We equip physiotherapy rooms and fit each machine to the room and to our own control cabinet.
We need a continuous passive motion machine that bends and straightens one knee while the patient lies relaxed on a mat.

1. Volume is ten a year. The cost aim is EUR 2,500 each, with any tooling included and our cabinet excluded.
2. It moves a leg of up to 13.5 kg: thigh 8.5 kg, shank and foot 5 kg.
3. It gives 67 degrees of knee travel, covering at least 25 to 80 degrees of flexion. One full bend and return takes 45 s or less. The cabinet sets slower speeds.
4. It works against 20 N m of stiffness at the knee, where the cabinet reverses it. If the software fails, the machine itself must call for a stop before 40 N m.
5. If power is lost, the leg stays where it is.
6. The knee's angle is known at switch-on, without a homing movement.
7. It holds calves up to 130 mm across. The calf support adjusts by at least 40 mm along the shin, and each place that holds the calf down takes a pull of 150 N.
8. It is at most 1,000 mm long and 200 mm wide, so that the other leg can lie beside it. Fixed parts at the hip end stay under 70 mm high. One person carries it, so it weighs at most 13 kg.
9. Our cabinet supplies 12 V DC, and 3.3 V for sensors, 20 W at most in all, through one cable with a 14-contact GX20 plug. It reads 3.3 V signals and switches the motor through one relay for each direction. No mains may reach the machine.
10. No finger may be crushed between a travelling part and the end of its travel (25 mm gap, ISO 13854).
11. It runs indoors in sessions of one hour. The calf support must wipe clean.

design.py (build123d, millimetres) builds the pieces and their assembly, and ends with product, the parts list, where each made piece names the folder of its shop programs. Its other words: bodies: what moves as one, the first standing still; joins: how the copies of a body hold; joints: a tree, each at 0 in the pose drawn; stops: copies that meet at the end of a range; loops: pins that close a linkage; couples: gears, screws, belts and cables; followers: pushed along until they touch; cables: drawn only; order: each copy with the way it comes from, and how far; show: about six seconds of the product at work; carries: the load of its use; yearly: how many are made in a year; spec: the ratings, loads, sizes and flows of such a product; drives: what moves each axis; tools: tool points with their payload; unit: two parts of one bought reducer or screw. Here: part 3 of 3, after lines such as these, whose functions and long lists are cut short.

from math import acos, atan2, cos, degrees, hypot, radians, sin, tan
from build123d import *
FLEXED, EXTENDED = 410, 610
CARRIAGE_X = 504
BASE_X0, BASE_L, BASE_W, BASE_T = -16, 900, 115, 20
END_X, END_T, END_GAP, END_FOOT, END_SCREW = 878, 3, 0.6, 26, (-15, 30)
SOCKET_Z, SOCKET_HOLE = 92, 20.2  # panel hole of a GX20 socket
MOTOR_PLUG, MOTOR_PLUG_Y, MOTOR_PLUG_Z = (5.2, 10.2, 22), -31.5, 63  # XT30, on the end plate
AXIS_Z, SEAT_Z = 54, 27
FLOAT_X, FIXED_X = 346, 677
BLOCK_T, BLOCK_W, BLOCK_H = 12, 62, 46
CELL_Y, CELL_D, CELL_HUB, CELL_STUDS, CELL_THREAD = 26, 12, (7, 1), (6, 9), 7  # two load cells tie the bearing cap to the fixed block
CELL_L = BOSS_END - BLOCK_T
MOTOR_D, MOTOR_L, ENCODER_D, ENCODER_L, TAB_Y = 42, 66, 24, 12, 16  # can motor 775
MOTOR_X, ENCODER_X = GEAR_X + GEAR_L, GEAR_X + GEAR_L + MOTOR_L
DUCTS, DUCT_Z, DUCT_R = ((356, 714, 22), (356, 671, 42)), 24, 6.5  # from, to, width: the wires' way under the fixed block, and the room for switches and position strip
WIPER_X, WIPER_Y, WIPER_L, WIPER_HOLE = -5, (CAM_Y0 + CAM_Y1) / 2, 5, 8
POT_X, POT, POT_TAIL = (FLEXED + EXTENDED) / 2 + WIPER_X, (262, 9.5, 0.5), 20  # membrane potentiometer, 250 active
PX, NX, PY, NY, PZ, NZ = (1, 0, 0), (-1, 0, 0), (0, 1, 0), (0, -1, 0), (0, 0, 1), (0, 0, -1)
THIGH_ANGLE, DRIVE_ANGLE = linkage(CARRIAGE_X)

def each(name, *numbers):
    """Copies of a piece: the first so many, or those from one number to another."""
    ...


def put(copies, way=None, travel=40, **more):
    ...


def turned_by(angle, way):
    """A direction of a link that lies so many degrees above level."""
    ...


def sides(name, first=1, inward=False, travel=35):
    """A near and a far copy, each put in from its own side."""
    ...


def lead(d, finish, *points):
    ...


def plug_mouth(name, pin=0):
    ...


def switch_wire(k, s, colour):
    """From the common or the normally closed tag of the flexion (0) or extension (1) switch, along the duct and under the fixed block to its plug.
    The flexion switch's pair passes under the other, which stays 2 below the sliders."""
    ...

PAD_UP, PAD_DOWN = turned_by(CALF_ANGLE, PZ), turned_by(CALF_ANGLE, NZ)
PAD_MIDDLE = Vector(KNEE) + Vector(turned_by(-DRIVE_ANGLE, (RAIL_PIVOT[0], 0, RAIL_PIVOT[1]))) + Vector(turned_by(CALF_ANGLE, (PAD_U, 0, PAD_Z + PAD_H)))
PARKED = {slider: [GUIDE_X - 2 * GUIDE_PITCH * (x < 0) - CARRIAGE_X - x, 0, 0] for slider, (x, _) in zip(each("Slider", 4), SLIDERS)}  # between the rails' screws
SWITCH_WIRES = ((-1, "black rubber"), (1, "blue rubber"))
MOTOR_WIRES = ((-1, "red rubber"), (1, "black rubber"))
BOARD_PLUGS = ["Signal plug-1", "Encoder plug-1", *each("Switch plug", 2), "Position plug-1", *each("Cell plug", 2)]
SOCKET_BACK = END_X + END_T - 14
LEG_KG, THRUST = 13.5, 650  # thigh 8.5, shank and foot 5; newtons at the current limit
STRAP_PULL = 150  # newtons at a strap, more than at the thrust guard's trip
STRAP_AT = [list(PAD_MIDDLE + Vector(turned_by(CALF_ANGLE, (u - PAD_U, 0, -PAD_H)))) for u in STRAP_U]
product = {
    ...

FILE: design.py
    # 0.018 N m per A above 0.6 A idle, through 49:1 at 65% and a lead of 5 at 90%, gives 650 N per A; 5900 rpm gives 10 mm/s.
    # Stalled, the motor would draw 14 A and give 8800 N. The knee's lever grows from 91 mm extended to 238 mm flexed, so the thrust is measured, and limited by position:
    #   1. The controller tares the leg's weight along the stroke, and reverses at a set resistance of 20 N m at most: 84 N flexed, 220 N extended.
    #   2. Without software, the sensor board's thrust guard latches that direction's relay out. Its limit follows the lever, and allows for the weight that flexing lifts:
    #      at x = 410, 504, 550 and 610 it is 116, 175, 204 and 362 N flexing, and 92, 123, 139 and 223 N extending. That is 23 to 32 N m at the knee, for any leg up to the rated one.
    #      A position or a load cell's supply out of range, or two cells that disagree, latch both relays out. Only a new press of the start button brings a relay back.
    "drives": [{"joint": "carriage", "by": ["Motor can-1", "Motor rotor-1"], "rated": THRUST, "peak": THRUST, "speed": 10, "brake": False}],
    "tools": [{"on": "Pad cover-1", "at": list(PAD_MIDDLE), "payload_kg": LEG_KG}],
    "carries": [{"on": each("Thigh cover", 2), "newtons": 85}, {"on": ["Pad cover-1"], "newtons": 50}],
    # Motor rail: 12 V pulsed, 1 A running, 1.6 A limit, from the cabinet's BTS7960 bridge with its shunt, behind a 2 A fuse. Mains and its earth stay in the cabinet.
    #   Socket pins 1 and 2 (3 A), two wires of 1 mm2, the keyed motor plug, and leads that are soldered to the motor's tags before it is fitted.
    #   In the cabinet the leads pass a flexing and an extending relay. One that drops leaves only a diode for the way back, and shorts the motor through a diode and 1 ohm, which stops it within 1 mm.
    # Relay rail: 12 V, 30 mA a coil, through the stop button, which drops both. Each coil returns by socket pin 9 or 10, a transistor of the thrust guard and the limit switch of its direction.
    # Sensor rail: 3.3 V, 65 mA, fused at 100 mA, from the cabinet's step-down converter, through the stop button's second contact: the guard wakes up tripped. Socket pins 3 to 14, twelve cores, J1 of the sensor board.
    #   Start button, in the cabinet and not the controller's to work: pin 13 to 0 V. Pin 14 tells the controller that the guard has tripped.
    #   Encoder: four cores (3.3 V, 0 V, A, B) to J2. Limit switches: common and normally closed tag to J3 (flexion) and J4 (extension), so a broken wire stops the motor.
    #   Position strip: three cores to J5; it gives the knee's angle at power-up, without homing. Load cells: four cores each to J6 and J7, each with an amplifier of its own.
    #   The board passes encoder, switches, position and thrust to the 3.3 V inputs of the cabinet's ESP32, which sets its own limit by the encoder and stops if the strip disagrees with it.
    "cables": [
        *[lead(2.2, colour, ((SOCKET_BACK, s * 1.8, SOCKET_Z - 5), (-1, 0, -0.3)), ((857, -12, 84 - s * 1.5), NY), ((865, s * 2.5 - 28, 85 - s * 1.5), (1, -0.5, 0)),
               ((END_X - MOTOR_PLUG[0] / 2, MOTOR_PLUG_Y + s * 2.5, MOTOR_PLUG_Z + MOTOR_PLUG[2] / 2), NZ)) for s, colour in MOTOR_WIRES],
        *[lead(2.2, colour, ((END_X - MOTOR_PLUG[0] / 2, MOTOR_PLUG_Y + s * 2.5, MOTOR_PLUG_Z - MOTOR_PLUG[2] / 2), NZ), ((ENCODER_X + 10 + s * 2, s * 9.5 - 15.5, 38.5 - s * 3.5), (s * 0.1 - 0.3, 1, 0)),
               ((ENCODER_X + 5, s * TAB_Y, AXIS_Z - 2.4), PZ)) for s, colour in MOTOR_WIRES],
        lead(5, "grey rubber", ((SOCKET_BACK, 0, SOCKET_Z + 1), NX), plug_mouth("J1")),
        lead(3, "grey rubber", ((ENCODER_X + 6, 7.7, AXIS_Z + 9.2), (0, 0.64, 0.77)), ((ENCODER_X, 18, 82), (-0.7, 0, 0.7)), plug_mouth("J2")),
        *[switch_wire(k, s, colour) for k in (0, 1) for s, colour in SWITCH_WIRES],
        lead(2.4, "grey rubber", ((POT_X + POT[0] / 2 + POT_TAIL, WIPER_Y, DUCT_Z + 1.5), PX), *[((FIXED_X + u, 7, DUCT_Z + 1.5), PX) for u in (-6, 15)], ((FIXED_X + 32, 13, 33), (1, 1, 0.7)),
             ((FIXED_X + 45, 27, 52), (0.4, 0, 1)), ((FIXED_X + 58, 17, 78), (0.6, -0.6, 0.8)), plug_mouth("J5")),
        *[lead(2, "black rubber", ((FIXED_X + BLOCK_T + CELL_L / 2, s * CELL_Y, AXIS_Z + CELL_D / 2), PZ), ((FIXED_X + BLOCK_T + CELL_L / 2, s * CELL_Y, 71), PZ),
               ((FIXED_X + 25, s * CELL_Y, 80), PX), ((FIXED_X + 53, s * CELL_Y, 82), (1, 0, 0.2)), plug_mouth(plug)) for s, plug in ((-1, "J6"), (1, "J7"))],
    ],
    "order": [
        put("Base-1"),
        put(each("Fork nut plate", 2), NZ, 20), put(each("Bed nut plate", 3), NZ, 20),
        {"group": "bed", "steps": [put("Bed-1"), put(each("Bed dowel", 2), NZ, 20)]},
        put("@bed", PZ), put(each("Bed screw", 4), PZ), put(each("Duct screw", 2), PZ),
        put("Position strip-1", PZ, 15), put(each("Wire clip", 4), PZ, 15), put(each("Buffer", 4), PZ, 15),
        *[put([f"Limit switch-{k}", f"Switch lever-{k}"], PZ, 20) for k in (1, 2)], put(each("Switch screw", 4), PZ, 25),
        put(["Guide rail-1", *each("Slider", 2)], PZ), put(["Guide rail-2", *each("Slider", 3, 4)], PZ), put(each("Guide screw", 16), PZ, aside=PARKED),
        {"group": "thrust bearing", "steps": [
            put("Bearing housing-1"), put(["Fixed inner ring-1", "Fixed outer ring-1"], PX), put(["Fixed inner ring-2", "Fixed outer ring-2"], PX),
            put("Bearing cap-1", PX), put(each("Cap screw", 4), PX)]},
        {"group": "fixed end", "steps": [
            put("Fixed block-1"), put(each("Load cell", 2), PX), put("@thrust bearing", PX), put(each("Cell nut", 2), PX)]},
        {"group": "slide", "steps": [put("Carriage-1"), put("Wiper-1", NZ, 15)]},
        {"group": "spindle", "steps": [
            put(["Ball screw-1", "Ball nut-1"]), put("@slide", NX, 230), put(each("Ball nut screw", 4), PX),
            put("@fixed end", PX, 80), put("Bearing spacer-1", PX), put("Locknut-1", PX),
            put(["Floating inner ring-1", "Floating outer ring-1"], NX), put("Screw clip-1", NY, 20), put("Floating block-1", NX, 60),
            put(["Screw hub-1", "Coupling spider-1", "Motor hub-1"], PX), put("Set screw-1", PZ, 20)]},
        {"group": "motor", "steps": [
            put("Motor bracket-1"), put(["Gearhead-1", "Gearhead shaft-1", "Motor can-1", "Motor rotor-1", "Encoder-1"], PX), put(each("Gearhead screw", 4), NX)]},
        put("@spindle", PZ, 60), put(each("Slider screw", 16), PZ, 45), put(each("Block screw", 2), PZ, 60), put(each("Floating block screw", 2), PZ, 60),
        put("@motor", PX, 50), put(each("Bracket screw", 2), PZ, 60), put("Set screw-2", PZ, 20),
        {"group": "board", "steps": [put("Sensor board-1"), put(BOARD_PLUGS, PZ, 15)]},
        {"group": "shelf", "steps": [put("Board shelf-1"), put(each("Standoff", 4), NZ, 15), put("@board", PZ, 20), put(each("Board screw", 4), PZ, 20)]},
        put("@shelf", PZ), put(each("Shelf screw", 2), PZ),
        {"group": "end", "steps": [put("End plate-1"), put("Socket-1", PX), put("Socket nut-1", NX), put("Motor plug-1", NX, 15)]},
        put("@end", PX, 50), put(each("End plate screw", 2), PZ, 100),
        {"group": "channel", "steps": [put(each("Bridge", 2)), put("Near wall-1", NZ, 50), put("Far wall-1", NZ, 50)]},
        put("@channel", NX, 430), put(each("Wall screw", 7), PZ, 80),
        put("Yoke-1", PZ), put(each("Yoke screw", 2), PZ),
        put(each("Strip post", 4), PZ), put("Cover strip-1", PZ), put(each("Strip screw", 4), PZ),
        put("Motor cover-1", PZ, 100), put(each("Cover screw", 4), PZ, 100),
        *[{"group": f"{name} fork", "steps": [put(f"Hip fork-{k}"), put(f"Fork dowel-{k}", NZ, 20)]} for k, name in enumerate(("near", "far"), 1)],
        put("@near fork", PZ), put("@far fork", PZ), put(each("Fork screw", 8), PZ, 50),
        {"group": "thigh frame", "steps": [
            put(each("Thigh bar", 2)), put(each("Cradle", 2), turned_by(THIGH_ANGLE, PZ), 50), *sides("Bush"), *sides("Sleeve"),
            *[put(each(layer, 2), turned_by(THIGH_ANGLE, PZ), 50) for layer in ("Thigh foam", "Thigh cover")]]},
        put("@thigh frame", PZ), *sides("Hip washer"), *sides("Hip bolt"), *sides("Hip washer", 3, True, 16), *sides("Hip nut", 1, True, 16),
        *[{"group": f"{name} link".lower(), "steps": [
            put(f"{name} drive bar-1"), put(f"Rail lug-{1 + k}", back, 15), put([f"Bush-{3 + k}", f"Bush-{5 + k}"], out), put([f"Sleeve-{3 + k}", f"Sleeve-{5 + k}"], out)]}
          for k, (name, out, back) in enumerate((("Near", NY, PY), ("Far", PY, NY)))],
        put("@near link", PZ, 50), put("@far link", PZ, 50),
        *sides("Carriage bolt"), *sides("Carriage washer", 1, True, 15), *sides("Carriage nut", 1, True, 15),
        *sides("Knee washer"), *sides("Knee bolt"), *sides("Knee washer", 3, True, 15), *sides("Knee nut", 1, True, 15),
        *[{"group": f"{name} rail", "steps": [put(f"Calf rail-{k}"), put(f"Rail dowel-{k}", PAD_UP, 20)]} for k, name in enumerate(("near", "far"), 1)],
        *sides("Calf pivot screw"), put("@near rail", PY, 30), put("@far rail", NY, 30), *sides("Rest screw"), *sides("Calf pivot nut", 1, True, 15),
        {"group": "pad", "steps": [
            put("Pad board-1"), put(each("Tee nut", 10), PAD_UP, 15), put("Pad foam-1", PAD_UP), put("Pad cover-1", PAD_UP, 70),
            put(each("Slide block", 2), PAD_DOWN), put(each("Pad screw", 4), PAD_DOWN),
            put(each("Inner strap", 2), in_place="wound"), put([*each("Buckle", 2), *each("Buckle tab", 2)], NY, 15), put(each("Outer strap", 2), in_place="wound"),
            put(each("Strap washer", 4), PAD_DOWN), put(each("Strap screw", 4), PAD_DOWN)]},
        put("Pad glide-1", PAD_UP), put("@pad", PAD_UP, 50), put("Pad keeper-1", PAD_DOWN, 60), put(each("Keeper screw", 2), PAD_DOWN, 80),
        put(each("Nut strip", 2), PAD_DOWN, 20), *sides("Slide screw"), *sides("Slide screw", 3),
    ],
    "show": [{"move": {"carriage": EXTENDED - CARRIAGE_X}, "seconds": 1.5}, {"move": {"carriage": FLEXED - CARRIAGE_X}, "seconds": 3}, {"move": {"carriage": 0}, "seconds": 1.5}],
    "spec": {
        "grams": 11700,
        "size": [BASE_L, None, None],
        "volts": 12, "watts": 20,
        "work": [{"drive": "carriage", "by": "motor", "out": "knee", "travel": 67, "newtons": 20000, "rated": THRUST}],
        "loads": [{"on": "Pad board-1", "newtons": STRAP_PULL, "way": PAD_UP, "at": point} for point in STRAP_AT],
    },
}
